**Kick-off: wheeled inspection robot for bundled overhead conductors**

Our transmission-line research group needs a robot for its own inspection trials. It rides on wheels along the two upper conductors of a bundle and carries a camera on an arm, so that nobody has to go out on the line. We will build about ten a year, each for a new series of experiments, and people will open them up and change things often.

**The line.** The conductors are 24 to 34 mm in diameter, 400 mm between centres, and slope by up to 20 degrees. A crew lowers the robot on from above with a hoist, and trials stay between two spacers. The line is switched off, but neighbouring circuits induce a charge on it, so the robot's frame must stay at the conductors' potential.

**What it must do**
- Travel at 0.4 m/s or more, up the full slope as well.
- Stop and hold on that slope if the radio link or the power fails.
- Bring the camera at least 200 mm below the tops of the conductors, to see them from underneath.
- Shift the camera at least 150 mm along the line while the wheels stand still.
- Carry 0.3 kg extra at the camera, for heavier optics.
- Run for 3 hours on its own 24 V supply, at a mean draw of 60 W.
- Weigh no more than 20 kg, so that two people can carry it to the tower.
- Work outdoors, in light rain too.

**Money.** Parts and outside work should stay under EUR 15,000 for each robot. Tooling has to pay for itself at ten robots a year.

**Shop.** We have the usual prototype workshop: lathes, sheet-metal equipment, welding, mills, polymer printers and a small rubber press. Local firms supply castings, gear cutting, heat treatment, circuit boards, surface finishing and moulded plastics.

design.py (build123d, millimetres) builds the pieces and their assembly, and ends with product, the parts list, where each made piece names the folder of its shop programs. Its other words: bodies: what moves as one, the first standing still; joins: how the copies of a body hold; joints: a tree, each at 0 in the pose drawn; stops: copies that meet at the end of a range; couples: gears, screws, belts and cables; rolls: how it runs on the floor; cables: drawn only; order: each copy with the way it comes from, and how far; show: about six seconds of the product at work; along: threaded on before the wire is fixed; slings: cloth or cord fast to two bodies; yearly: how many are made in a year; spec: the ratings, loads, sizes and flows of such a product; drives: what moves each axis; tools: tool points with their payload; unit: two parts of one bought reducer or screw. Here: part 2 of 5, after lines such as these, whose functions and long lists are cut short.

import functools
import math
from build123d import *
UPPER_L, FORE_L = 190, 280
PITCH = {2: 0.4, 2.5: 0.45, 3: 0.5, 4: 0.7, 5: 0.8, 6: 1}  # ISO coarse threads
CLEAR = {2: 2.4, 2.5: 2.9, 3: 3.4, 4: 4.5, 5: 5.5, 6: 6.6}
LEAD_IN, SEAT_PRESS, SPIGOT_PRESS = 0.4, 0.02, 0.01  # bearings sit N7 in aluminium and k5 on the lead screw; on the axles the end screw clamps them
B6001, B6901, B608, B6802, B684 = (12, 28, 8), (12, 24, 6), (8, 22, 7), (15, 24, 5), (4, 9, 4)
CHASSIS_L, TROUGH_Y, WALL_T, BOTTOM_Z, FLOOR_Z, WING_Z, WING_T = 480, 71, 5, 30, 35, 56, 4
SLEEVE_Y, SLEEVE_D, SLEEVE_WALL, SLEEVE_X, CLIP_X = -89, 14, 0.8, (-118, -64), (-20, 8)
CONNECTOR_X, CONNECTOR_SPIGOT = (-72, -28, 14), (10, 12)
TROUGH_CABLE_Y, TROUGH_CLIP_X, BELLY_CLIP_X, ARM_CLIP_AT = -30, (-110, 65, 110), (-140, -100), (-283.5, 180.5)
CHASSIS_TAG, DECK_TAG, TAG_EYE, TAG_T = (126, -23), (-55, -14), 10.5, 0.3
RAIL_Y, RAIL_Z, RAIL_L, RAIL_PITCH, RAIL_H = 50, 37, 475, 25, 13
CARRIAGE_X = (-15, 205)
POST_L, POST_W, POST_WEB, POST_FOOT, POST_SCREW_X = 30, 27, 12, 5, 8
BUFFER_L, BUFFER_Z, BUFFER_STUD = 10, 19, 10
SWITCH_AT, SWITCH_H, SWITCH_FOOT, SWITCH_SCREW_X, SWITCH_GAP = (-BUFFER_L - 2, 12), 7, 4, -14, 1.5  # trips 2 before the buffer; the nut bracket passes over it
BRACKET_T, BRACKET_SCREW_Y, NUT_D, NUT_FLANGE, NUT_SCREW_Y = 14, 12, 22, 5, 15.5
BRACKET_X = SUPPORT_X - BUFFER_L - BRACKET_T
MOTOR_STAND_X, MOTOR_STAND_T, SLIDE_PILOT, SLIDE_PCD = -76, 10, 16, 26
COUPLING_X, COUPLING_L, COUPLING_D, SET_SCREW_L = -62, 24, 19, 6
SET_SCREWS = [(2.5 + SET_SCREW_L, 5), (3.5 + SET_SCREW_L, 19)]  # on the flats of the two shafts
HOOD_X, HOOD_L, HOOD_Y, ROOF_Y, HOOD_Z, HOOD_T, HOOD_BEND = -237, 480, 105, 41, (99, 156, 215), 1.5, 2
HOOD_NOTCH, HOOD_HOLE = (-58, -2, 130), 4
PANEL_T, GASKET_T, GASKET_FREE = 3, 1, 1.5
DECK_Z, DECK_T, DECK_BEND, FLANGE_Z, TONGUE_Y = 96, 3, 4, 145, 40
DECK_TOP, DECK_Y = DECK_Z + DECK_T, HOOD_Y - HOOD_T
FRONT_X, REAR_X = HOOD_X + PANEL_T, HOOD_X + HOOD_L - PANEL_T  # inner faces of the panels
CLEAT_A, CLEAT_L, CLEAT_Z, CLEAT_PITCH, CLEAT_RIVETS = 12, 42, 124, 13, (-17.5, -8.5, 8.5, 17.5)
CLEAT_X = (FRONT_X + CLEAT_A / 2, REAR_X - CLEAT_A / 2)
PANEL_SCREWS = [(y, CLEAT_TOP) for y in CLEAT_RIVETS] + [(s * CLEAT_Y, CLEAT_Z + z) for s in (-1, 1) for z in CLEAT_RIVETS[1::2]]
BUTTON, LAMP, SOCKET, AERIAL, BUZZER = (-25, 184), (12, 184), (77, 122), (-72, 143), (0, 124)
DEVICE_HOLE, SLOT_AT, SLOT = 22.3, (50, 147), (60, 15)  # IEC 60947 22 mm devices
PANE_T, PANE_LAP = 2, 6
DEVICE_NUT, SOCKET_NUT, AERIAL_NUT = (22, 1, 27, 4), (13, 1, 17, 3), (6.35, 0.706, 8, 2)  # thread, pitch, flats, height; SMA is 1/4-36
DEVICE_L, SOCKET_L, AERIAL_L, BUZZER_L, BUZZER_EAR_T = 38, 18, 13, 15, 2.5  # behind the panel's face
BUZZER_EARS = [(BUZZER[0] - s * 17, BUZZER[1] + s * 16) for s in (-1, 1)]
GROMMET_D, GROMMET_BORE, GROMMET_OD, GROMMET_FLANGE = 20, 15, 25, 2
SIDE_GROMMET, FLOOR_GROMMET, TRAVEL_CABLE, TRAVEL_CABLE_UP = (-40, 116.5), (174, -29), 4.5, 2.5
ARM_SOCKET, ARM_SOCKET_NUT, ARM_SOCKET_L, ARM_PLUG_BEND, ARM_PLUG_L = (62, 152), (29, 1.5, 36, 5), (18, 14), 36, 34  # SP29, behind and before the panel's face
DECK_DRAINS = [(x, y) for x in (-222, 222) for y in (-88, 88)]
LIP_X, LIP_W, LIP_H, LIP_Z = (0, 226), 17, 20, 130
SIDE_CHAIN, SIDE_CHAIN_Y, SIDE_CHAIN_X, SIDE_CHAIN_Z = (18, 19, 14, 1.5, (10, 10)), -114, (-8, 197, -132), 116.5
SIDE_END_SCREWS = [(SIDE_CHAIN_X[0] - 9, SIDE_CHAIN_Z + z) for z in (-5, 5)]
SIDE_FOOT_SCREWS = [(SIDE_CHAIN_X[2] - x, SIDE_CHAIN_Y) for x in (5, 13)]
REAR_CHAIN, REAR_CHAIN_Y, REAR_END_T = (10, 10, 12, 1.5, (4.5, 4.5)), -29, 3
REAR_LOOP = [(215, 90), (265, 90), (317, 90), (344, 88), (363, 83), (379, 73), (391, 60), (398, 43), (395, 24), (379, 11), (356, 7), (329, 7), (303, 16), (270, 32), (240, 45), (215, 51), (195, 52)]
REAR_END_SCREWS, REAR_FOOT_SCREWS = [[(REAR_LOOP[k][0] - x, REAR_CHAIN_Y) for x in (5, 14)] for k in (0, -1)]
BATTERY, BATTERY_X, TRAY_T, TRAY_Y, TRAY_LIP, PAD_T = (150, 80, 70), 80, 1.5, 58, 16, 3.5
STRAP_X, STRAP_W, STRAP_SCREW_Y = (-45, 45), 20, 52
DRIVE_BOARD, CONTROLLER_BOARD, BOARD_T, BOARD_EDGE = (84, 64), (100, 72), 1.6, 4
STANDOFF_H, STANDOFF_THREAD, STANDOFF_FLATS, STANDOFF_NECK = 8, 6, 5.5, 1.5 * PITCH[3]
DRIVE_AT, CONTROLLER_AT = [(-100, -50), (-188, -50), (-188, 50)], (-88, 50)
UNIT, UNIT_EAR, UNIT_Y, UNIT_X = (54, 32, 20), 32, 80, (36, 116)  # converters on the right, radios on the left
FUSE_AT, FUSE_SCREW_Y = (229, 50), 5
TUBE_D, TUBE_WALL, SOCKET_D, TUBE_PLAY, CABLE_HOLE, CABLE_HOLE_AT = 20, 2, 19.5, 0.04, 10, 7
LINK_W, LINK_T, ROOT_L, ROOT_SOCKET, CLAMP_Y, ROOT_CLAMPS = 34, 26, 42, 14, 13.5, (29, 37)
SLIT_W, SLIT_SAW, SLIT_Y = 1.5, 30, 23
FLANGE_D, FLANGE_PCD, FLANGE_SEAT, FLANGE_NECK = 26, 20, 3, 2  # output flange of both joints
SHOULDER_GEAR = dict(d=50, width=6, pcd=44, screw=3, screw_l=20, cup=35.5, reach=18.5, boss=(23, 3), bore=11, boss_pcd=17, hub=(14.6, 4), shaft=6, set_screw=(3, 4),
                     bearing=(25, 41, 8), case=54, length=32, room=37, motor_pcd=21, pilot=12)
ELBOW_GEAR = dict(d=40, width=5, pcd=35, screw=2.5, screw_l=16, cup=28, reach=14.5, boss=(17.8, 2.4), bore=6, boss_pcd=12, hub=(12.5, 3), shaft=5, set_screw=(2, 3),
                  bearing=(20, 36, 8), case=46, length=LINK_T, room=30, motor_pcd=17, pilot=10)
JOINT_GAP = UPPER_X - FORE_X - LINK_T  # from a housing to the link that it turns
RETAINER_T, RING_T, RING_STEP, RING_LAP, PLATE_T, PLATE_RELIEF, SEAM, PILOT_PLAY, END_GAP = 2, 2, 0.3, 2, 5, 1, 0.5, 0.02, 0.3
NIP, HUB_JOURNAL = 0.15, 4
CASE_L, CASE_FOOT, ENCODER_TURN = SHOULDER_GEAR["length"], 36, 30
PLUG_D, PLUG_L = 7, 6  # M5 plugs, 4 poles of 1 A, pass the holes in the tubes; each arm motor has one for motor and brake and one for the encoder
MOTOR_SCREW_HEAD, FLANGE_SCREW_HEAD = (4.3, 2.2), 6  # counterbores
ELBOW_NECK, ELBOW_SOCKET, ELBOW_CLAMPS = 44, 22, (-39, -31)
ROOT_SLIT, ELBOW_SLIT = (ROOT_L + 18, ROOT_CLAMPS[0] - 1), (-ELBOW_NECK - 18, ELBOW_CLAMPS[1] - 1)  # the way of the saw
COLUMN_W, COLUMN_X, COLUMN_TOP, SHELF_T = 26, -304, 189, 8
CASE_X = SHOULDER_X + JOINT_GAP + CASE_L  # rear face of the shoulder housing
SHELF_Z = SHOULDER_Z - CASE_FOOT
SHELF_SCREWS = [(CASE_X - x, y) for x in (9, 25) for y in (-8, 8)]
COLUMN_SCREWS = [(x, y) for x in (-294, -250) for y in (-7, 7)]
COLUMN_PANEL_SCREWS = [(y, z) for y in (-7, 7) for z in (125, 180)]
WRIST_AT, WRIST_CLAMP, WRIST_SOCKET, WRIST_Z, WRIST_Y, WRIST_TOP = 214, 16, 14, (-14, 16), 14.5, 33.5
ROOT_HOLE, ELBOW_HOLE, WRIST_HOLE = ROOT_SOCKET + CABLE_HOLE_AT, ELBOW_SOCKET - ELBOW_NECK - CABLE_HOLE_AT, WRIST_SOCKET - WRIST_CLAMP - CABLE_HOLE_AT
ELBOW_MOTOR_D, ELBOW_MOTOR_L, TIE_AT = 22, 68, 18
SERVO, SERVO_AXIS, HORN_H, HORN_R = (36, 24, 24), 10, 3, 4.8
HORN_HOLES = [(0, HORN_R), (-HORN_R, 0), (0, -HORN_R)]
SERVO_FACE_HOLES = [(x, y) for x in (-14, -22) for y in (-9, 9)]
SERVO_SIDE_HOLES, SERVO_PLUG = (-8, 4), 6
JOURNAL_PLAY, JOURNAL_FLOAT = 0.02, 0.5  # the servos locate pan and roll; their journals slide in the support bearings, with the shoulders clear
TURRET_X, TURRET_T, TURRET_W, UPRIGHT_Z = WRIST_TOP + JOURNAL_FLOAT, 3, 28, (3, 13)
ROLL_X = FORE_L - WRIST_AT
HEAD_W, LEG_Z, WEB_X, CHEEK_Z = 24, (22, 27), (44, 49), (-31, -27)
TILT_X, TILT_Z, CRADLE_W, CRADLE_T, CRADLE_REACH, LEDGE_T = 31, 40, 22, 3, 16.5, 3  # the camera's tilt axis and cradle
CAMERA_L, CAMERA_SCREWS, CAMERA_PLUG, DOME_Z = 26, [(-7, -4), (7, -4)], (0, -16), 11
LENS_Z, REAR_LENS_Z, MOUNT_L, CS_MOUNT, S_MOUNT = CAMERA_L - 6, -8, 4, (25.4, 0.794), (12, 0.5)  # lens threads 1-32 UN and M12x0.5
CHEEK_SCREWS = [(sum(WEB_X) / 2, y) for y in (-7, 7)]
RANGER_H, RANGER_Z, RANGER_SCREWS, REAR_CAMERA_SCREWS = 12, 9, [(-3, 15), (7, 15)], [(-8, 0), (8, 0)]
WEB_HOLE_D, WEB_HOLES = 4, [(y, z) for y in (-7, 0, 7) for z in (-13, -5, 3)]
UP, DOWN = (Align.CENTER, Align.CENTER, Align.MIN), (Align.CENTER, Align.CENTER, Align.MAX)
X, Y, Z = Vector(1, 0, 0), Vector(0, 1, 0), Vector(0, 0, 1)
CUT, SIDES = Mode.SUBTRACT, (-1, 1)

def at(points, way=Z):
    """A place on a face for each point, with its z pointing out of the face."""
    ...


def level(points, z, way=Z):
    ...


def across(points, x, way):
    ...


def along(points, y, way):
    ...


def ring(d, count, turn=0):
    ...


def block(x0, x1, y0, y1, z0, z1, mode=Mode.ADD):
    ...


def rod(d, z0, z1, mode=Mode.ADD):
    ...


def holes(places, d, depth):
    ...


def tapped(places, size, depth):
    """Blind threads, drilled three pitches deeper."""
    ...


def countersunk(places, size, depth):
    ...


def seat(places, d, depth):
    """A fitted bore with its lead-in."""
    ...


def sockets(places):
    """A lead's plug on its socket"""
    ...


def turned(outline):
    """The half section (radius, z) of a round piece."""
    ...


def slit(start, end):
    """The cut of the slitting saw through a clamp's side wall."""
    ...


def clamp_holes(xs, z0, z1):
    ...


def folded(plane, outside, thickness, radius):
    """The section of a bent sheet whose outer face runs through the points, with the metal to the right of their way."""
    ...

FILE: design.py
COUPLING_HOLES = across([(0, z) for _, z in SET_SCREWS], COUPLING_D / 2, X)


def make_coupling():
    with BuildPart() as coupling:
        rod(COUPLING_D, 0, COUPLING_L)
        holes(COUPLING_HOLES, 3, COUPLING_D / 2)
        for z in (9, 11.5, 14):
            revolve(turned([(7, z), (10, z), (10, z + 0.8), (7, z + 0.8)]), Axis.Z, mode=CUT)
        rod(6, 0, COUPLING_L / 2, CUT)
        rod(B608[0], COUPLING_L / 2, COUPLING_L, CUT)
    return coupling.part


def gear_motor(steps, pilot, pcd, size, shaft):
    """Output face on z = 0; gearhead, motor, brake and encoder follow down -z as (diameter, length)."""
    with BuildPart() as motor:
        z = 0
        for step_d, length in steps:
            rod(step_d, z - length, z)
            z -= length
        rod(pilot - 0.03, 0, 2)
        rod(shaft + 0.06, -8, 2, CUT)
        holes(level(ring(pcd, 4, 45), 0), size, 2 * size + 0.5)
    return motor.part


def make_slide_motor():
    return gear_motor([(32, 27), (30, 54), (28, 16)], SLIDE_PILOT, SLIDE_PCD, 3, 6)


def make_motor_shaft(d, length):
    with BuildPart() as shaft:
        rod(d, -8, length)
        block(d / 2 - 0.5, d, -d, d, 3, length, CUT)
    return shaft.part


def make_buffer():
    with BuildPart() as buffer:
        rod(10, 0, BUFFER_L)
        rod(4, -BUFFER_STUD, 0)
    return buffer.part


def make_limit_switch():
    """Senses upward, over the origin."""
    with BuildPart() as switch:
        block(SWITCH_SCREW_X - 5, 4, -4, 4, 0, SWITCH_FOOT)
        block(-8, 4, -4, 4, 0, SWITCH_H)
        holes(level([(SWITCH_SCREW_X, 0)], SWITCH_FOOT), CLEAR[3], SWITCH_FOOT)
    return switch.part


# ---------------------------------------------------------------- drag chains
SIDE_FOOT_Z = WING_Z + SIDE_CHAIN[1] / 2


def side_chain_path():
    r = (SIDE_CHAIN_Z - SIDE_FOOT_Z) / 2
    with BuildLine() as path:
        upper, bend, lower = SIDE_CHAIN_X
        Line((upper, SIDE_CHAIN_Z), (bend, SIDE_CHAIN_Z))
        ThreePointArc((bend, SIDE_CHAIN_Z), (bend + r, SIDE_FOOT_Z + r), (bend, SIDE_FOOT_Z))
        Line((bend, SIDE_FOOT_Z), (lower, SIDE_FOOT_Z))
    return path.wire()


def rear_chain_path():
    with BuildLine() as path:
        Spline(*REAR_LOOP, tangents=((1, 0), (-1, 0)))
    return path.wire()


def chain_links(path, pitch, height, width, wall, window):
    """A hollow band of links along a path in the x-z plane, with a window in each side plate and a notch at each pin."""
    count = round(path.length / pitch)

    def point(link, out):
        p, way = station(link / count)
        return Plane.XZ.from_local_coords(p + way.cross(Z) * out)

    def edge(out):
        steps = [(k + s, out - math.copysign(wall / 2, out) * (s == 0)) for k in range(count) for s in (0, 0.08, 0.5, 0.92)]
        return [point(0, out)] + [point(*step) for step in steps[1:]] + [point(count, out)]

    def bore(out):
        return [point(k / 2, out) for k in range(2 * count + 1)]

    station = functools.cache(lambda t: (path.position_at(t), path.tangent_at(t)))
    long, high = window[0] / pitch / 2, window[1] / 2
    windows = [Wire.make_polygon([point(k + 0.5 + a * long, b * high) for a, b in ((-1, 1), (1, 1), (1, -1), (-1, -1))]) for k in range(count)]
    band = Face(Wire.make_polygon(edge(height / 2) + edge(-height / 2)[::-1]), windows)
    room = Face(Wire.make_polygon(bore(height / 2 - wall) + bore(wall - height / 2)[::-1]))
    with BuildPart() as links:
        extrude(band.moved(Pos(0, -width / 2)), width, dir=Y, clean=False)
        extrude(room.moved(Pos(0, wall - width / 2)), width - 2 * wall, dir=Y, mode=CUT)
    return links.part


def make_side_chain():
    (upper, _, lower), (_, height, width, wall, _) = SIDE_CHAIN_X, SIDE_CHAIN
    flange = -DECK_Y - SIDE_CHAIN_Y
    with BuildPart() as chain:
        add(chain_links(side_chain_path(), *SIDE_CHAIN))
        block(upper - 14, upper + 2, width / 2 - wall, flange, SIDE_CHAIN_Z - height / 2, SIDE_CHAIN_Z + height / 2)
        block(lower - 18, lower, -width / 2, width / 2, WING_Z, WING_Z + 3)
        block(lower, lower + 2, -width / 2, width / 2, WING_Z, WING_Z + wall)
        countersunk(along(SIDE_END_SCREWS, width / 2 - wall, -Y), 3, 8)
        countersunk(level([(x, 0) for x, _ in SIDE_FOOT_SCREWS], WING_Z + 3), 3, 3)
    return chain.part


REAR_FOOT_Z, REAR_END_THREADS = FLOOR_Z + 12.5, level([(x, 0) for x, _ in REAR_END_SCREWS], DECK_Z)


def make_rear_chain():
    lower, width = REAR_LOOP[-1][0], REAR_CHAIN[2]
    with BuildPart() as chain:
        add(chain_links(rear_chain_path(), *REAR_CHAIN))
        block(lower - 19, lower + 3, -width / 2, width / 2, FLOOR_Z, REAR_FOOT_Z)
        countersunk(level([(x, 0) for x, _ in REAR_FOOT_SCREWS], REAR_FOOT_Z), 3, REAR_FOOT_Z - FLOOR_Z)
    return chain.part


def make_rear_chain_end():
    """The tapped bracket under the deck; its cheeks clip into the windows of the first link."""
    (upper, top), (pitch, height, width, wall, window) = REAR_LOOP[0], REAR_CHAIN
    with BuildPart() as bracket:
        block(upper - 19, upper + pitch - 1, -width / 2 - wall, width / 2 + wall, DECK_Z - REAR_END_T, DECK_Z)
        block(upper, upper + pitch - 1, -width / 2 - wall, width / 2 + wall, top - window[1] / 2, DECK_Z)
        block(upper, upper + pitch, -width / 2, width / 2, top - height / 2, top + height / 2, CUT)
        for side in SIDES:
            with Locations(*along([(upper + pitch / 2, top)], side * width / 2, side * Y)):
                rod(window[1] - 0.2, -wall, 0)
        holes(REAR_END_THREADS, 3, REAR_END_T)
    return bracket.part


def make_sleeve():
    with BuildPart() as sleeve:
        rod(SLEEVE_D, *SLEEVE_X)
        rod(SLEEVE_D - 2 * SLEEVE_WALL, *SLEEVE_X, CUT)
    return sleeve.part


def make_motor_plug():
    """Moulded on the travel motor's lead: two power pins for the motor, six small ones for brake and encoder."""
    (_, seam, rear), (spigot, length), r = CONNECTOR_X, CONNECTOR_SPIGOT, SLEEVE_D / 2
    return round_device([(0, seam - length), (spigot / 2 - 0.5, seam - length), (spigot / 2, seam - length + 0.5), (spigot / 2, seam), (r - 0.5, seam), (r, seam + 0.5), (r, rear - 2), (r - 3, rear), (0, rear)])


def make_cable_socket():
    """Its mate on the cable from the chain; the foil sleeve goes over its tail."""
    (front, seam, _), (spigot, length), r = CONNECTOR_X, CONNECTOR_SPIGOT, SLEEVE_D / 2
    tail, bore, floor = r - SLEEVE_WALL - 0.02, spigot / 2 + 0.02, seam - length - 0.5
    return round_device([(0, front), (tail - 1, front), (tail, front + 1), (tail, SLEEVE_X[1]), (r, SLEEVE_X[1]), (r, seam - 0.5), (r - 0.5, seam), (bore, seam), (bore, floor), (0, floor)])


def make_clip(bore, reach):
    """A P-clip round what runs along x; its screw is at the origin."""
    with BuildPart() as clip:
        block(-4, 4, -reach, 4.5, 0, 2)
        with Locations(*at([(0, -reach, bore / 2 + 1)], X)):
            rod(bore + 2, -4, 4)
            rod(bore, -4, 4, CUT)
        holes(level([(0, 0)], 2), CLEAR[3], 2)
    return clip.part


# ---------------------------------------------------------------- body
def board_holes(size, centre=(0, 0)):
    return [(centre[0] + a * (size[0] / 2 - BOARD_EDGE), centre[1] + b * (size[1] / 2 - BOARD_EDGE)) for a in SIDES for b in SIDES]


STANDOFFS = [p for centre in DRIVE_AT for p in board_holes(DRIVE_BOARD, centre)] + board_holes(CONTROLLER_BOARD, CONTROLLER_AT)
UNIT_SCREWS = [(x + e * UNIT_EAR, s * UNIT_Y) for s in SIDES for x in UNIT_X for e in SIDES]
STRAP_SCREWS = [(BATTERY_X + x, s * STRAP_SCREW_Y) for x in STRAP_X for s in SIDES]
POST_SCREWS = [(x + e * POST_SCREW_X, s * RAIL_Y) for x in CARRIAGE_X for s in SIDES for e in SIDES]
BRACKET_SCREWS = [(BRACKET_X + BRACKET_T / 2, s * BRACKET_SCREW_Y) for s in SIDES]
FUSE_SCREWS = [(FUSE_AT[0], FUSE_AT[1] + s * FUSE_SCREW_Y) for s in SIDES]
SIDE_SCREWS = [(x, CLEAT_Z + s * CLEAT_PITCH) for x in CLEAT_X for s in SIDES]
CLEAT_SCREWS = [(x, CLEAT_Z) for x in CLEAT_X]
ROOF_SCREWS = [(x, s * CLEAT_PITCH) for x in CLEAT_X for s in SIDES]
DECK_SECTION = [(DECK_Y, FLANGE_Z), (DECK_Y, DECK_Z), (-DECK_Y, DECK_Z), (-DECK_Y, FLANGE_Z)]
HOOD_SECTION = [(-HOOD_Y, HOOD_Z[0]), (-HOOD_Y, HOOD_Z[1]), (-ROOF_Y, HOOD_Z[2]), (ROOF_Y, HOOD_Z[2]), (HOOD_Y, HOOD_Z[1]), (HOOD_Y, HOOD_Z[0])]
LIP_SECTION = [(-HOOD_Y - LIP_W, LIP_Z), (-HOOD_Y, LIP_Z), (-HOOD_Y, LIP_Z - LIP_H)]
DECK_TAPPED = level(STANDOFFS + UNIT_SCREWS + STRAP_SCREWS + [DECK_TAG], DECK_TOP) + along(SIDE_END_SCREWS, -DECK_Y, -Y)
DECK_THROUGH = level(FUSE_SCREWS + REAR_END_SCREWS, DECK_TOP) + [place for s in SIDES for place in along(SIDE_SCREWS, s * DECK_Y, s * Y)]
DECK_GROMMETS = level([FLOOR_GROMMET], DECK_TOP) + along([SIDE_GROMMET], -DECK_Y, -Y)
DECK_SUNK = [place for s in SIDES for place in along(CLEAT_SCREWS, s * DECK_Y, s * Y)]


def make_deck():
    with BuildPart() as deck:
        extrude(folded(Plane.YZ.offset(FRONT_X), DECK_SECTION, DECK_T, DECK_BEND), REAR_X - FRONT_X, dir=X)
        with BuildSketch(Plane.XY.offset(DECK_Z)) as tongue:
            sill = DECK_Y - DECK_T - DECK_BEND - 0.5  # the front panel's gasket lies on it
            half = [(FRONT_X, sill), (HOOD_X, sill), (HOOD_X, TONGUE_Y), (COLUMN_X, COLUMN_W / 2 + 3)]
            Polygon(*half, *[(x, -y) for x, y in half[::-1]], align=None)
            fillet(tongue.vertices().group_by(Axis.X)[0], 3)
        extrude(amount=DECK_T)
        holes(level(POST_SCREWS + BRACKET_SCREWS + COLUMN_SCREWS + DECK_DRAINS, DECK_TOP), CLEAR[4], DECK_T)
        holes(DECK_GROMMETS, GROMMET_D, DECK_T)
        holes(DECK_TAPPED, 3, DECK_T)
        holes(DECK_THROUGH, CLEAR[3], DECK_T)
        countersunk(DECK_SUNK, 3, DECK_T)
    return deck.part


def make_hood():
    with BuildPart() as hood:
        extrude(folded(Plane.YZ.offset(HOOD_X), HOOD_SECTION, HOOD_T, HOOD_BEND), HOOD_L, dir=X)
        block(*HOOD_NOTCH[:2], -HOOD_Y, -DECK_Y, HOOD_Z[0], HOOD_NOTCH[2], CUT)
        holes(level(ROOF_SCREWS + [(x, 0) for x in CLEAT_X], HOOD_Z[2]), HOOD_HOLE, HOOD_T)
        for side in SIDES:
            holes(along(SIDE_SCREWS, side * HOOD_Y, side * Y), HOOD_HOLE, HOOD_T)
            holes(along(CLEAT_SCREWS, side * HOOD_Y, side * Y), 6.5, HOOD_T)
    return hood.part


def make_chain_lip():
    with BuildPart() as lip:
        extrude(folded(Plane.YZ.offset(LIP_X[0]), LIP_SECTION, HOOD_T, HOOD_BEND), LIP_X[1] - LIP_X[0], dir=X)
        fillet(lip.edges().filter_by(Axis.Z).group_by(Axis.Y)[0], 2)
    return lip.part


def panel_outline(bottom):
    """Lies inside the hood by its gasket; x is across, y is up."""
    inset, slope = HOOD_T + GASKET_T, math.atan2(HOOD_Z[2] - HOOD_Z[1], HOOD_Y - ROOF_Y)
    half = [(HOOD_Y - inset, bottom), (HOOD_Y - inset, HOOD_Z[1] - inset * math.tan(math.pi / 4 - slope / 2)), (ROOF_Y - inset * math.tan(slope / 2), HOOD_Z[2] - inset)]
    with BuildSketch() as outline:
        Polygon(*half, *[(-y, z) for y, z in half[::-1]], align=None)
        fillet(outline.vertices(), 4)
    return outline.sketch


SOUND_HOLE, SOUND_HOLES = 2.5, [(BUZZER[0] + y, BUZZER[1] + z) for y, z in [(0, 0), *ring(14, 8), *ring(25, 8)]]


def make_rear_panel():
    with BuildPart() as panel:
        with BuildSketch():
            add(panel_outline(DECK_Z))
            with Locations(SLOT_AT):
                SlotOverall(*SLOT, rotation=90, mode=CUT)
            for centre, d in ((BUTTON, DEVICE_HOLE), (LAMP, DEVICE_HOLE), (SOCKET, 13.2), (AERIAL, 6.5)):
                with Locations(centre):
                    Circle(d / 2, mode=CUT)
        extrude(amount=PANEL_T)
        holes(level(SOUND_HOLES, PANEL_T), SOUND_HOLE, PANEL_T)
        holes(level(BUZZER_EARS, PANEL_T), CLEAR[3], PANEL_T)
        countersunk(level(PANEL_SCREWS, PANEL_T), 3, PANEL_T)
    return panel.part


def make_front_panel():
    with BuildPart() as panel:
        extrude(panel_outline(DECK_TOP + GASKET_T), PANEL_T)
        holes(level([ARM_SOCKET], PANEL_T), ARM_SOCKET_NUT[0] + 0.3, PANEL_T)
        holes(level(COLUMN_PANEL_SCREWS, PANEL_T), CLEAR[4], PANEL_T)
        countersunk(level(PANEL_SCREWS, 0, -Z), 3, PANEL_T)
    return panel.part


def edge_gasket(bottom):
    edge = panel_outline(bottom)
    with BuildSketch() as tape:
        offset(edge, GASKET_FREE)
        add(edge, mode=CUT)
    return tape.sketch


def make_panel_gasket():
    """Foam tape round the front panel's edge; hood and deck squeeze it by a third"""
    with BuildPart() as gasket:
        extrude(edge_gasket(DECK_TOP + GASKET_T), PANEL_T)
    return gasket.part


def make_rear_panel_gasket():
    """The same tape along the whole seam with the hood; below it the panel laps over the deck's end"""
    with BuildPart() as gasket:
        extrude(edge_gasket(DECK_Z), PANEL_T)
        block(-HOOD_Y, HOOD_Y, DECK_Z - 2 * GASKET_FREE, HOOD_Z[0], 0, PANEL_T, CUT)
    return gasket.part


def make_slot_pane():
    """Bonded behind the rear panel's slot with sealant all round: it keeps the view in and the rain out"""
    with BuildPart() as pane:
        with BuildSketch():
            SlotOverall(SLOT[0] + 2 * PANE_LAP, SLOT[1] + 2 * PANE_LAP, rotation=90)
        extrude(amount=PANE_T)
    return pane.part


CLEAT_HOLES = level([(0, s * CLEAT_PITCH) for s in SIDES], CLEAT_A / 2) + across([(y, 0) for y in CLEAT_RIVETS], CLEAT_A / 2, X)
CLEAT_BLIND, CLEAT_THREAD = level([(0, 0)], CLEAT_A / 2), 8  # blind, since in the roof it stands open to the rain


def make_cleat():
    a = CLEAT_A / 2
    with BuildPart() as cleat:
        block(-a, a, -CLEAT_L / 2, CLEAT_L / 2, -a, a)
        holes(CLEAT_HOLES, 3, CLEAT_A)
        tapped(CLEAT_BLIND, 3, CLEAT_THREAD)
    return cleat.part


TRAY_END = BATTERY[0] / 2 + PAD_T + TRAY_T
TRAY_SECTION = [(TRAY_END, TRAY_LIP), (TRAY_END, 0), (-TRAY_END, 0), (-TRAY_END, TRAY_LIP)]
STRAP_Y, STRAP_H = BATTERY[1] / 2 + PAD_T + TRAY_T, BATTERY[2] + PAD_T + TRAY_T
STRAP_SECTION = [(-TRAY_Y, TRAY_T), (-STRAP_Y, TRAY_T), (-STRAP_Y, STRAP_H), (STRAP_Y, STRAP_H), (STRAP_Y, TRAY_T), (TRAY_Y, TRAY_T)]


def make_battery_tray():
    with BuildPart() as tray:
        extrude(folded(Plane.XZ, TRAY_SECTION, TRAY_T, HOOD_BEND), TRAY_Y, both=True)
        holes(level([(x - BATTERY_X, y) for x, y in STRAP_SCREWS], TRAY_T), CLEAR[3], TRAY_T)
    return tray.part


def make_battery_strap():
    with BuildPart() as strap:
        extrude(folded(Plane.YZ, STRAP_SECTION, TRAY_T, HOOD_BEND), STRAP_W / 2, both=True)
        holes(level([(0, s * STRAP_SCREW_Y) for s in SIDES], TRAY_T), 4, TRAY_T)
    return strap.part


def make_battery_pad():
    """A foam strip over the battery, as its strap squeezes it."""
    half, top = BATTERY[1] / 2, BATTERY[2]
    with BuildPart() as pad:
        block(-STRAP_W / 2, STRAP_W / 2, -half - PAD_T, half + PAD_T, 10, top + PAD_T)
        fillet(pad.edges().filter_by(Axis.X).group_by(Axis.Z)[-1], HOOD_BEND)
        block(-STRAP_W, STRAP_W, -half, half, 0, top, CUT)
    return pad.part


def make_slab(length, width, height, radius):
    with BuildPart() as slab:
        with BuildSketch():
            RectangleRounded(length, width, radius)
        extrude(amount=height)
    return slab.part


def circuit_board(size):
    with BuildPart() as board:
        add(make_slab(*size, BOARD_T, 2))
        holes(level(board_holes(size), BOARD_T), 3.2, BOARD_T)
    return board.part


def make_drive_board():
    return circuit_board(DRIVE_BOARD)


def make_controller_board():
    return circuit_board(CONTROLLER_BOARD)


def make_standoff():
    with BuildPart() as standoff:
        rod(1.18 * STANDOFF_FLATS, 0, STANDOFF_H)
        chamfer(standoff.edges().filter_by(GeomType.CIRCLE), 0.08 * STANDOFF_FLATS)
        with BuildSketch():
            RegularPolygon(STANDOFF_FLATS / 2, 6, major_radius=False, rotation=30)
        extrude(amount=STANDOFF_H, mode=Mode.INTERSECT)
        rod(3, STANDOFF_H - STANDOFF_THREAD, STANDOFF_H, CUT)
        rod(3 - 1.3 * PITCH[3], -STANDOFF_NECK, 0)
        rod(3, -STANDOFF_THREAD, -STANDOFF_NECK)
        chamfer(standoff.edges().group_by(Axis.Z)[0], 0.6 * PITCH[3])
    return standoff.part


def make_unit():
    """The finned, flanged case of a converter or radio."""
    with BuildPart() as unit:
        add(make_slab(2 * UNIT_EAR + 8, UNIT[1], 2, 3))
        add(make_slab(*UNIT, 2))
        for y in range(-10, 11, 5):
            block(-UNIT[0] / 2, UNIT[0] / 2, y - 1, y + 1, UNIT[2] - 2, UNIT[2], CUT)
        holes(level([(s * UNIT_EAR, 0) for s in SIDES], 2), CLEAR[3], 2)
    return unit.part


def make_fuse_holder():
    """The fuse's carrier pulls out upward once the hood is off"""
    with BuildPart() as holder:
        add(make_slab(16, 24, 38, 2))
        add(make_slab(8, 22, 50, 1))
        holes(level([(0, s * FUSE_SCREW_Y) for s in SIDES], 0, -Z), 3, 8.5)
    return holder.part


def round_device(outline):
    with BuildPart() as device:
        revolve(turned(outline), Axis.Z)
    return device.part


def make_button():
    """Panel face on z = 0, as for the other panel devices."""
    return round_device([(0, -DEVICE_L), (10, -DEVICE_L), (10, -14), (11, -14), (11, 0), (14.5, 0), (14, 12), (13, 13), (11.3, 13), (11.3, 6), (0, 6)])


def make_button_cap():
    return round_device([(0, 6), (11.3, 6), (11.3, 12.4), (10.6, 13), (0, 13)])


def make_lamp():
    return round_device([(0, -DEVICE_L), (10, -DEVICE_L), (10, -14), (11, -14), (11, 0), (14.5, 0), (14.5, 5), (0, 5)])


def make_lamp_lens():
    return round_device([(0, 5), (14, 5), (13.5, 12), (12, 13.5), (0, 14)])


def make_socket():
    return round_device([(0, -SOCKET_L), (6.5, -SOCKET_L), (6.5, 0), (9.5, 0), (9.5, 4), (6.5, 4), (6.5, 9.5), (0, 9.5)])


def make_socket_cap():
    return round_device([(0, 10.5), (6.5, 10.5), (6.5, 4), (8, 4), (8, 11), (7, 12), (4, 12), (4, 14), (0, 14)])


def make_arm_socket():
    r, (behind, before) = ARM_SOCKET_NUT[0] / 2, ARM_SOCKET_L
    return round_device([(0, -behind), (r, -behind), (r, 0), (19, 0), (19, 3), (r, 3), (r, before), (0, before)])


def make_arm_plug():
    """Angled; the arm's leads are potted into its outlet, which points to +x."""
    with BuildPart() as plug:
        rod(36, 3, 20)
        rod(26, 20, ARM_PLUG_BEND + 12)
        with Locations(*across([(0, ARM_PLUG_BEND)], 0, X)):
            rod(20, 0, ARM_PLUG_L)
        rod(ARM_SOCKET_NUT[0], 3, ARM_SOCKET_L[1] + 1, CUT)
    return plug.part


def make_aerial():
    return round_device([(0, -AERIAL_L), (AERIAL_NUT[0] / 2, -AERIAL_L), (AERIAL_NUT[0] / 2, 0), (8, 0), (7.5, 10), (4.6, 42), (3.4, 80), (2.2, 98), (0, 99)])


def make_buzzer():
    with BuildPart() as buzzer:
        with BuildSketch():
            SlotCenterPoint((0, 0), (BUZZER_EARS[0][0] - BUZZER[0], BUZZER_EARS[0][1] - BUZZER[1]), 8)
        extrude(amount=-BUZZER_EAR_T)
        rod(32, -BUZZER_L, 0)
        rod(5, -3, 0, CUT)
        holes(level([(y - BUZZER[0], z - BUZZER[1]) for y, z in BUZZER_EARS], 0), CLEAR[3], BUZZER_EAR_T)
    return buzzer.part


def make_grommet():
    """The panel's outer face lies on z = 0."""
    with BuildPart() as grommet:
        for z in (0, -DECK_T - GROMMET_FLANGE):
            rod(GROMMET_OD, z, z + GROMMET_FLANGE)
        fillet(grommet.edges().filter_by(GeomType.CIRCLE), 0.4 * GROMMET_FLANGE)
        rod(GROMMET_D, -DECK_T, 0)
        rod(GROMMET_BORE, -DECK_T - GROMMET_FLANGE, GROMMET_FLANGE, CUT)
        fillet(grommet.edges().filter_by(GeomType.CIRCLE).filter_by(lambda rim: rim.radius < GROMMET_D / 2 - 1), 0.2 * GROMMET_FLANGE)
    return grommet.part


def make_cable_seal():
    """Fills the side grommet round the two travel cables; the slit takes them in"""
    with BuildPart() as seal:
        rod(GROMMET_BORE + 0.2, 0, DECK_T)
        holes(level([(s * TRAVEL_CABLE_UP, 0) for s in SIDES], DECK_T), TRAVEL_CABLE, DECK_T)
        block(-GROMMET_BORE, TRAVEL_CABLE_UP, -0.05, 0.05, 0, DECK_T, CUT)
    return seal.part

# ---------------------------------------------------------------- arm: on each link x runs outward and z points forward
def make_arm_column():
    front, half = CASE_X - CASE_L, COLUMN_W / 2
    with BuildPart() as column:
        with BuildSketch(Plane.XZ) as outline:
            Polygon((COLUMN_X, DECK_TOP), (HOOD_X, DECK_TOP), (HOOD_X, COLUMN_TOP), (COLUMN_X + 12, COLUMN_TOP), (COLUMN_X, SHELF_Z), (front, SHELF_Z), (front, SHELF_Z - SHELF_T), (COLUMN_X, SHELF_Z - SHELF_T), align=None)
            for z in (SHELF_Z - SHELF_T, SHELF_Z):
                fillet(outline.vertices().sort_by_distance((COLUMN_X, z))[0], 6.5)
            with Locations(((COLUMN_X + HOOD_X) / 2 - 2, 143)):  # window
                RectangleRounded(42, 58, 8, mode=CUT)
        extrude(amount=half, both=True)
        holes(level(SHELF_SCREWS, SHELF_Z), CLEAR[4], SHELF_T + 3)
        tapped(level(COLUMN_SCREWS, DECK_TOP, -Z) + across(COLUMN_PANEL_SCREWS, HOOD_X, X), 4, 8.5)
        tapped(along([ARM_CLIP_AT], -half, -Y), 3, 6)
    return column.part


def spline_screws(gear):
    return ring(gear["pcd"], 6)


def cup_screws(gear):
    return ring(gear["boss_pcd"], 6)


def retainer_screws(gear):
    return ring((gear["bearing"][1] + gear["case"]) / 2, 8, 22.5)


def motor_screws(gear):
    return ring(gear["motor_pcd"], 4, 45)


def spline_seat(gear):
    """How deep the circular spline lies in its housing."""
    return gear["length"] - gear["bearing"][2] - RING_T - gear["reach"]


def joint_seats(gear, rear_z):
    """The bearing's seat in front, the circular spline's behind, and the room for the cup between them."""
    front_z, (_, outside, width) = rear_z + gear["length"] - NIP, gear["bearing"]
    seat(level([(0, 0)], front_z), outside, width - NIP)
    seat(level([(0, 0)], rear_z, -Z), gear["d"], spline_seat(gear))
    rod(gear["room"], rear_z, front_z, CUT)
    tapped(level(retainer_screws(gear), front_z), 2, 5)
    tapped(level(spline_screws(gear), rear_z, -Z), gear["screw"], spline_seat(gear) + 3.4 * gear["screw"])


def make_shoulder_housing():
    """z = 0 is its rear face, y is up."""
    with BuildPart() as housing:
        with BuildSketch() as outline:
            Circle(SHOULDER_GEAR["case"] / 2)
            Rectangle(COLUMN_W, CASE_FOOT, align=(Align.CENTER, Align.MAX))
            fillet(outline.vertices().filter_by_position(Axis.Y, 1 - CASE_FOOT, -10), 6.5)
        extrude(amount=CASE_L - NIP)
        joint_seats(SHOULDER_GEAR, 0)
        tapped(along([(y, CASE_X - x) for x, y in SHELF_SCREWS], -CASE_FOOT, -Y), 4, 7.5)
    return housing.part


def make_elbow_housing():
    half = LINK_T / 2
    with BuildPart() as housing:
        with BuildSketch(Plane.XY.offset(-half)) as outline:
            Circle(ELBOW_GEAR["case"] / 2)
            Rectangle(ELBOW_NECK, LINK_W, align=(Align.MAX, Align.CENTER))
            fillet(outline.vertices().filter_by_position(Axis.X, 1 - ELBOW_NECK, -1), 8)
        extrude(amount=LINK_T - NIP)
        joint_seats(ELBOW_GEAR, -half)
        seat(across([(0, 0)], -ELBOW_NECK, -X), SOCKET_D, ELBOW_SOCKET)
        extrude(slit(*ELBOW_SLIT), SLIT_W, mode=CUT)
        clamp_holes(ELBOW_CLAMPS, -half, half)
        holes(along([(ELBOW_HOLE, 0)], -LINK_W / 2 - 1, -Y), CABLE_HOLE, LINK_W / 2)
    return housing.part


FLANGE_HOLES, ROOT_WEB = ring(FLANGE_PCD, 6, 30), 6


def make_link_root():
    half = LINK_T / 2
    with BuildPart() as root:
        with BuildSketch():
            Circle(LINK_W / 2)
            Rectangle(ROOT_L, LINK_W, align=(Align.MIN, Align.CENTER))
        extrude(amount=half, both=True)
        seat(level([(0, 0)], -half, -Z), FLANGE_D, FLANGE_SEAT)
        holes(level(FLANGE_HOLES, half), CLEAR[3], LINK_T)
        holes(level(FLANGE_HOLES, half), FLANGE_SCREW_HEAD, LINK_T - FLANGE_SEAT - ROOT_WEB)
        seat(across([(0, 0)], ROOT_L, X), SOCKET_D, ROOT_L - ROOT_SOCKET)
        extrude(slit(*ROOT_SLIT), SLIT_W, mode=CUT)
        clamp_holes(ROOT_CLAMPS, -half, half)
        holes(along([(ROOT_HOLE, 0)], LINK_W / 2, Y), CABLE_HOLE, LINK_W)
    return root.part


UPPER_TUBE = dict(length=UPPER_L - ROOT_SOCKET - ELBOW_NECK + ELBOW_SOCKET, sockets=(ROOT_L - ROOT_SOCKET, ELBOW_SOCKET), sides=(1, -1))
FORE_TUBE = dict(length=WRIST_AT - WRIST_CLAMP + WRIST_SOCKET - ROOT_SOCKET, sockets=(ROOT_L - ROOT_SOCKET, WRIST_SOCKET), sides=(-1, -1))


def tube_ends(tube):
    """Both turned ends, each from its face inward."""
    r = (SOCKET_D - TUBE_PLAY) / 2
    return [[(radius, face + inward * z) for radius, z in ((r - LEAD_IN, 0), (r, LEAD_IN), (r, depth + 0.5), (TUBE_D / 2, depth + 1))] for face, inward, depth in zip((0, tube["length"]), (1, -1), tube["sockets"])]


def tube_holes(tube):
    return [across([(0, z)], side * TUBE_D / 2, side * X)[0] for z, side in zip((CABLE_HOLE_AT, tube["length"] - CABLE_HOLE_AT), tube["sides"])]


def arm_tube(tube):
    (near, far), bore = tube_ends(tube), TUBE_D / 2 - TUBE_WALL
    with BuildPart() as body:
        revolve(turned([(bore, 0), *near, *far[::-1], (bore, tube["length"])]), Axis.Z)
        holes(tube_holes(tube), CABLE_HOLE, TUBE_D / 2)
    return body.part


def make_upper_tube():
    return arm_tube(UPPER_TUBE)


def make_forearm_tube():
    return arm_tube(FORE_TUBE)


# The inside of a joint; z = 0 is the face of the link that it turns
BEARING_Z = -JOINT_GAP - SHOULDER_GEAR["bearing"][2]
CUP_Z, JOURNAL_Z = BEARING_Z - RING_T, -JOINT_GAP - HUB_JOURNAL


def spline_z(gear):
    """The circular spline's face toward the motor."""
    return CUP_Z - gear["reach"] - gear["width"]


def retainer(gear):
    """Presses the bearing's split outer ring shut."""
    with BuildPart() as plate:
        rod(gear["case"], 0, RETAINER_T)
        rod(gear["bearing"][1] - 6, 0, RETAINER_T, CUT)
        holes(level(retainer_screws(gear), RETAINER_T), CLEAR[2], RETAINER_T)
    return plate.part


def output_outline(gear):
    flange, journal = [(d - PILOT_PLAY) / 2 for d in (FLANGE_D, gear["bearing"][0])]
    collar = max(gear["bearing"][0] / 2 + RING_LAP, FLANGE_D / 2 + 0.5)
    return [(0, JOURNAL_Z), (journal - LEAD_IN, JOURNAL_Z), (journal, JOURNAL_Z + LEAD_IN), (journal, -JOINT_GAP),
            (collar, -JOINT_GAP), (collar, -FLANGE_NECK), (flange, -FLANGE_NECK), (flange, FLANGE_SEAT - LEAD_IN), (flange - LEAD_IN, FLANGE_SEAT), (0, FLANGE_SEAT)]


def output_hub(gear):
    with BuildPart() as hub:
        revolve(turned(output_outline(gear)), Axis.Z)
        tapped(level(FLANGE_HOLES, FLANGE_SEAT), 3, 4.8)
        tapped(level(cup_screws(gear), JOURNAL_Z, -Z), 3, 6.5)
    return hub.part


def cup_flange_outline(gear):
    journal, pilot = [(d - PILOT_PLAY) / 2 for d in (gear["bearing"][0], gear["bore"])]
    boss, rim, end, face = gear["boss"][0] / 2, gear["bearing"][0] / 2 + RING_LAP, CUP_Z - gear["boss"][1] - RING_T + LEAD_IN, JOURNAL_Z - NIP
    return [(0, end), (pilot - LEAD_IN, end), (pilot, end + LEAD_IN), (pilot, CUP_Z), (boss, CUP_Z), (boss + RING_STEP, CUP_Z + RING_STEP), (rim, CUP_Z + RING_STEP),
            (rim, BEARING_Z), (journal, BEARING_Z), (journal, face - LEAD_IN), (journal - LEAD_IN, face), (0, face)]


def cup_flange(gear):
    """Carries the cup, centred in the bearing. It stops short of the output hub, so that the cup screws, at 2 N m, clamp the inner ring with all their 20 kN."""
    with BuildPart() as flange:
        revolve(turned(cup_flange_outline(gear)), Axis.Z)
        holes(level(cup_screws(gear), CUP_Z, -Z), CLEAR[3], JOURNAL_Z - CUP_Z)
    return flange.part


def clamp_ring(gear):
    """Lies on the cup's boss, under the screws' heads."""
    with BuildPart() as washer:
        rod(gear["boss"][0], 0, RING_T)
        seat(level([(0, 0)], RING_T), gear["bore"], RING_T)
        holes(level(cup_screws(gear), RING_T), CLEAR[3], RING_T)
    return washer.part


def plate_outline(gear):
    pilot, room, spline, rim = [gear[size] / 2 for size in ("pilot", "room", "d", "case")]
    top, floor = PLATE_T + gear["width"] - spline_seat(gear) - SEAM, PLATE_T - PLATE_RELIEF
    return [(rim - 1, 0), (rim, 1), (rim, top), (spline + LEAD_IN, top), (spline, top - LEAD_IN), (spline, PLATE_T), (room, PLATE_T), (room, floor), (pilot, floor), (pilot, LEAD_IN), (pilot + LEAD_IN, 0)]


def motor_plate(gear):
    """Centred on the circular spline; z = 0 is the motor's face."""
    with BuildPart() as plate:
        revolve(turned(plate_outline(gear)), Axis.Z)
        holes(level(spline_screws(gear), PLATE_T), CLEAR[gear["screw"]], PLATE_T)
        holes(level(motor_screws(gear), PLATE_T), CLEAR[2], PLATE_T)
        holes(level(motor_screws(gear), PLATE_T - PLATE_RELIEF), *MOTOR_SCREW_HEAD)
    return plate.part


def make_shoulder_retainer():
    return retainer(SHOULDER_GEAR)


def make_elbow_retainer():
    return retainer(ELBOW_GEAR)


def make_shoulder_output_hub():
    return output_hub(SHOULDER_GEAR)


def make_elbow_output_hub():
    return output_hub(ELBOW_GEAR)


def make_shoulder_cup_flange():
    return cup_flange(SHOULDER_GEAR)


def make_elbow_cup_flange():
    return cup_flange(ELBOW_GEAR)


def make_shoulder_clamp_ring():
    return clamp_ring(SHOULDER_GEAR)


def make_elbow_clamp_ring():
    return clamp_ring(ELBOW_GEAR)


def make_shoulder_motor_plate():
    return motor_plate(SHOULDER_GEAR)


def make_elbow_motor_plate():
    return motor_plate(ELBOW_GEAR)


def make_roller_ring(gear, outer):
    bore, outside, width = gear["bearing"]
    track, (edge, back) = (bore + outside) / 4 + 0.1 * outer, (outside / 2 - PILOT_PLAY / 4, -LEAD_IN) if outer else (bore / 2, LEAD_IN)
    return round_device([(edge + back, 0), (edge, LEAD_IN), (edge, width - LEAD_IN), (edge + back, width), (track, width), (track, width / 2 + 2), (track + 2, width / 2), (track, width / 2 - 2), (track, 0)])


def make_circular_spline(gear):
    rear = spline_z(gear)
    with BuildPart() as spline:
        rod(gear["d"] - PILOT_PLAY, rear, rear + gear["width"])
        chamfer(spline.edges().filter_by(GeomType.CIRCLE), LEAD_IN)
        rod(gear["cup"] + 0.1, rear, rear + gear["width"], CUT)
        holes(level(spline_screws(gear), rear, -Z), CLEAR[gear["screw"]], gear["width"])
    return spline.part


def make_flexspline(gear):
    r, bore, (boss, thick), rim = gear["cup"] / 2, gear["bore"] / 2, gear["boss"], spline_z(gear) - CUP_Z
    section = [(bore, -LEAD_IN), (bore + LEAD_IN, 0), (boss / 2, 0), (boss / 2, -0.2), (r - 1.5, -0.2), (r, -1.7), (r, rim), (r - 0.5, rim), (r - 0.5, -1.9), (r - 1.7, -0.7), (boss / 2, -0.7), (boss / 2, -thick), (bore, -thick)]
    with BuildPart() as cup:
        revolve(turned([(radius, CUP_Z + z) for radius, z in section]), Axis.Z)
        holes(level(cup_screws(gear), CUP_Z), CLEAR[3], thick)
    return cup.part


def generator_end(gear):
    """From the motor's face to the end of the wave generator's hub, which points into the cup."""
    return PLATE_T + gear["width"] + gear["hub"][1]


def generator_set_screws(gear, radii):
    return [at([way * r + Z * (generator_end(gear) - gear["hub"][1] / 2)], way)[0] for way, r in zip((X, Y), radii)]


def make_wave_generator(gear):
    """Clamped between the shaft's shoulder and an end screw; two set screws, one on the flat, carry the torque."""
    with BuildPart() as generator:
        rod(gear["cup"] - 1.06, PLATE_T + END_GAP, PLATE_T + gear["width"])
        rod(gear["hub"][0], PLATE_T + END_GAP, generator_end(gear))
        rod(gear["shaft"], 0, generator_end(gear), CUT)
        holes(generator_set_screws(gear, [gear["hub"][0] / 2] * 2), gear["set_screw"][0], gear["hub"][0] / 2 - 1)
    return generator.part


def make_joint_shaft(gear):
    d, end = gear["shaft"], generator_end(gear) - END_GAP
    with BuildPart() as shaft:
        rod(d + 2, -8, PLATE_T + END_GAP)
        rod(d - PILOT_PLAY / 2, 0, end)
        block(d / 2 - 0.5, d, -d, d, PLATE_T + gear["width"] - 1, end, CUT)
        holes(level([(0, 0)], end), 2.5, 6)
    return shaft.part


def joint_motor(gear, steps):
    return gear_motor(steps, gear["pilot"], gear["motor_pcd"], 2, gear["shaft"] + 2)


ENCODER_Z, ENCODER_BOX, ENCODER_CORNER, LID_SCREW = (-42, -59), (30, 32), 4, (4, 6)
ENCODER_PLUG, POWER_PLUG = ring(37, 1, 90 + ENCODER_TURN)[0], ring(35, 1, ENCODER_TURN)[0]
ELBOW_LEAD_Y, ELBOW_PLUG_Z = ELBOW_MOTOR_D / 2 + 1.7, (-36, -60)


def make_shoulder_motor():
    return joint_motor(SHOULDER_GEAR, [(28, 17), (26, -ENCODER_Z[0] - 17)])


def make_shoulder_encoder():
    front, rear = ENCODER_Z
    with BuildPart() as encoder:
        for z, length, step in ((front, 12, 0), (front - 12, 0.5, 1), (front - 12.5, front - rear - 12.5, 0)):  # case, seam and lid
            with BuildSketch(Plane.XY.offset(z)) as outline:
                Rectangle(ENCODER_BOX[0] - step, ENCODER_BOX[1] - step, rotation=ENCODER_TURN)
                chamfer(outline.vertices(), ENCODER_CORNER)
            extrude(amount=-length)
        sockets(level([ENCODER_PLUG, POWER_PLUG], front - PLUG_L))
        with Locations(LID_SCREW):
            rod(4, rear - 1, rear)
    return encoder.part


def make_elbow_motor():
    with BuildPart() as motor:
        add(joint_motor(ELBOW_GEAR, [(ELBOW_MOTOR_D, 21), (ELBOW_MOTOR_D - 0.5, ELBOW_MOTOR_L - 37), (ELBOW_MOTOR_D, 16)]))
        sockets(level([(0, ELBOW_LEAD_Y)], ELBOW_PLUG_Z[0] - PLUG_L) + across([(0, ELBOW_PLUG_Z[1])], 1 - ELBOW_MOTOR_D / 2, -X))
    return motor.part


POCKET_TOP = SERVO[2] + HORN_H + 0.5


def make_wrist_housing():
    """Clamps the forearm tube; the pan servo slides in from the right under the bearing."""
    with BuildPart() as housing:
        block(-WRIST_CLAMP, 0, -LINK_W / 2, LINK_W / 2, *WRIST_Z)
        block(0, WRIST_TOP, -WRIST_Y, WRIST_Y, *WRIST_Z)
        with BuildSketch(Plane.XZ.offset(SERVO[1] / 2)):
            with Locations((POCKET_TOP / 2, SERVO_AXIS + 3.2)):
                RectangleRounded(POCKET_TOP, 50, 3.2, align=(Align.CENTER, Align.MAX))
        extrude(amount=-LINK_W, mode=CUT)
        seat(across([(0, 0)], -WRIST_CLAMP, -X), SOCKET_D, WRIST_SOCKET)
        holes(across([(0, 0)], 0, X), TUBE_D - 2 * TUBE_WALL, WRIST_CLAMP)
        seat(across([(0, 0)], WRIST_TOP, X), B6802[1] - SEAT_PRESS, B6802[2])
        holes(across([(0, 0)], WRIST_TOP, X), B6802[1] - 3, WRIST_TOP - POCKET_TOP)
        block(-WRIST_CLAMP, 0, SLIT_Y - SLIT_SAW / 2, LINK_W / 2, -SLIT_W / 2, SLIT_W / 2, CUT)
        holes(level([(-WRIST_CLAMP / 2, CLAMP_Y)], WRIST_Z[1]), CLEAR[3], WRIST_Z[1])  # the screw's head is in front, away from the upper arm
        holes(level([(-WRIST_CLAMP / 2, CLAMP_Y)], WRIST_Z[0], -Z), 3, -WRIST_Z[0])
        holes(along([(WRIST_HOLE, 0)], -LINK_W / 2, -Y), CABLE_HOLE, LINK_W / 2)
        holes(along([(SERVO[2] / 2, z) for z in SERVO_SIDE_HOLES], -WRIST_Y, -Y), CLEAR[2], WRIST_Y)
    return housing.part


STUB_L, STUB_COLLAR = -CHEEK_Z[0] - SERVO[2] + UPRIGHT_Z[0], -CHEEK_Z[1] - SERVO[2] + UPRIGHT_Z[0]


def make_servo(idler=False):
    """The output points to +z from the face z = 0; the case reaches out to -x."""
    length, width, depth = SERVO
    with BuildPart() as servo:
        block(SERVO_AXIS - length, SERVO_AXIS, -width / 2, width / 2, -depth, 0)
        fillet(servo.edges().filter_by(Axis.Z), 1.5)
        rod(B6802[0] - 0.44, -3, 0, CUT)
        holes(level(SERVO_FACE_HOLES, 0), 2, 5)
        for side in SIDES:
            holes(along([(x, -depth / 2) for x in SERVO_SIDE_HOLES], side * width / 2, side * Y), 2, 4.5)
        if idler:
            rod(5.6, -depth - STUB_COLLAR, -depth)
            rod(B684[0], -depth - STUB_L, -depth)
            block(SERVO_AXIS - length + 1, SERVO_AXIS - length + 11, -8, 8, -depth - SERVO_PLUG, -depth)  # the bus sockets
        else:
            block(SERVO_AXIS - length - SERVO_PLUG, SERVO_AXIS - length, -10, 10, -18, -3)
    return servo.part


def make_horn():
    with BuildPart() as horn:
        rod(B6802[0] - 0.5, -3, HORN_H)
        holes(level(HORN_HOLES, HORN_H), 2.5, 5.5)
    return horn.part


JOURNAL_R = (B6802[0] - JOURNAL_PLAY) / 2


def make_pan_turret():
    half, horn = TURRET_W / 2, SERVO[2] + HORN_H
    with BuildPart() as turret:
        block(TURRET_X, TURRET_X + TURRET_T, -half, half, -half, UPRIGHT_Z[1])
        block(TURRET_X, ROLL_X, -half, half, *UPRIGHT_Z)
        with Locations((ROLL_X, 0)):
            rod(TURRET_W, *UPRIGHT_Z)
            rod(B6802[1] - 3, *UPRIGHT_Z, CUT)
        seat(level([(ROLL_X, 0)], UPRIGHT_Z[1]), B6802[1] - SEAT_PRESS, B6802[2])
        with Locations(*across([(0, 0)], 0, X)):
            rod(2 * JOURNAL_R, horn + LEAD_IN, TURRET_X)
            with Locations((0, 0, horn)):
                Cone(JOURNAL_R - LEAD_IN, JOURNAL_R, LEAD_IN, align=UP)
        holes(across([(-y, x) for x, y in HORN_HOLES], horn, -X), CLEAR[2.5], TURRET_X + TURRET_T - horn)
        holes(level([(ROLL_X + x, y) for x, y in SERVO_FACE_HOLES], UPRIGHT_Z[1]), CLEAR[2], UPRIGHT_Z[1] - UPRIGHT_Z[0])
    return turret.part


HORN_Z, ROLL_SHOULDER_Z = UPRIGHT_Z[0] + HORN_H, UPRIGHT_Z[1] + JOURNAL_FLOAT
ROLL_HUB_OUTLINE = [(0, HORN_Z), (JOURNAL_R - LEAD_IN, HORN_Z), (JOURNAL_R, HORN_Z + LEAD_IN), (JOURNAL_R, ROLL_SHOULDER_Z), (8.75, ROLL_SHOULDER_Z), (8.75, LEG_Z[0]), (0, LEG_Z[0])]


def make_roll_hub():
    with BuildPart() as hub:
        revolve(turned(ROLL_HUB_OUTLINE), Axis.Z)
        holes(level(HORN_HOLES, LEG_Z[0]), CLEAR[2.5], LEG_Z[0] - HORN_Z)
    return hub.part


def head_leg(z0, z1):
    block(0, WEB_X[1], -HEAD_W / 2, HEAD_W / 2, z0, z1)
    rod(HEAD_W, z0, z1)


TILT_SERVO_HOLES = SERVO_FACE_HOLES[2:]  # the row that stands clear of the leg


def make_head_bracket():
    """The tilt servo lies on the leg's edge and on a ledge behind it."""
    ledge_x, ledge_z = TILT_X - SERVO[1] / 2 - 1, TILT_Z + SERVO_AXIS - SERVO[0]
    with BuildPart() as bracket:
        head_leg(*LEG_Z)
        block(*WEB_X, -HEAD_W / 2, HEAD_W / 2, CHEEK_Z[1], LEG_Z[0])
        fillet(bracket.edges().filter_by(Axis.Y).sort_by_distance((WEB_X[0], 0, LEG_Z[0]))[0], 3.2)
        holes(level(HORN_HOLES, LEG_Z[1]), CLEAR[2.5], LEG_Z[1] - LEG_Z[0])
        block(ledge_x, WEB_X[0], HEAD_W / 2 - LEDGE_T, HEAD_W / 2, ledge_z, LEG_Z[0])
        for x, z in ((WEB_X[0], ledge_z), (ledge_x, LEG_Z[0])):
            fillet(bracket.edges().filter_by(Axis.Y).sort_by_distance((x, HEAD_W / 2, z))[0], 3.2)
        holes(along([(TILT_X - y, TILT_Z + x) for x, y in TILT_SERVO_HOLES], HEAD_W / 2, Y), CLEAR[2], LEDGE_T)
        holes(across(WEB_HOLES, WEB_X[1], X), WEB_HOLE_D, WEB_X[1] - WEB_X[0])
        holes(across(RANGER_SCREWS, WEB_X[1], X), 2.5, WEB_X[1] - WEB_X[0])
        tapped(level(CHEEK_SCREWS, CHEEK_Z[1], -Z), 2.5, 7)
    return bracket.part


def make_head_cheek():
    thick = CHEEK_Z[1] - CHEEK_Z[0]
    with BuildPart() as cheek:
        head_leg(*CHEEK_Z)
        seat(level([(0, 0)], CHEEK_Z[1]), B684[1] - SEAT_PRESS / 2, thick)
        holes(level(CHEEK_SCREWS, CHEEK_Z[1]), CLEAR[2.5], thick)
        holes(level(REAR_CAMERA_SCREWS, CHEEK_Z[1]), CLEAR[2], thick)
    return cheek.part


def make_tilt_hub():
    """The cradle from the tilt servo's horn to the camera's back, in the servo's coordinates"""
    with BuildPart() as cradle:
        rod(CRADLE_W, HORN_H, HORN_H + CRADLE_T)
        block(0, CRADLE_REACH, -CRADLE_W / 2, CRADLE_W / 2, HORN_H, HORN_H + CRADLE_T)
        block(CRADLE_REACH - CRADLE_T, CRADLE_REACH, -CRADLE_W / 2, CRADLE_W / 2, HORN_H, HEAD_W - 2)
        holes(level(HORN_HOLES, HORN_H + CRADLE_T), CLEAR[2.5], CRADLE_T)
        holes(across([(-x, HEAD_W / 2 - y) for x, y in CAMERA_SCREWS], CRADLE_REACH, X), CLEAR[3], CRADLE_T)
    return cradle.part


def make_camera():
    with BuildPart() as camera:
        revolve(turned([(0, 0), (20, 0), (22, 2), (22, DOME_Z - 2), (20, DOME_Z), (17, DOME_Z), (17, DOME_Z + 4), (16, LENS_Z), (0, LENS_Z)]), Axis.Z)
        rod(CS_MOUNT[0], LENS_Z - MOUNT_L - 1, LENS_Z, CUT)
        holes(level(CAMERA_SCREWS, 0, -Z), 3, 7)
        sockets(level([CAMERA_PLUG], 0, -Z))
    return camera.part


def make_camera_lens():
    return round_device([(0, LENS_Z - MOUNT_L), (CS_MOUNT[0] / 2, LENS_Z - MOUNT_L), (CS_MOUNT[0] / 2, LENS_Z), (15, LENS_Z), (15, CAMERA_L - 1), (14, CAMERA_L), (12, CAMERA_L), (11, CAMERA_L - 3), (0, CAMERA_L - 2)])
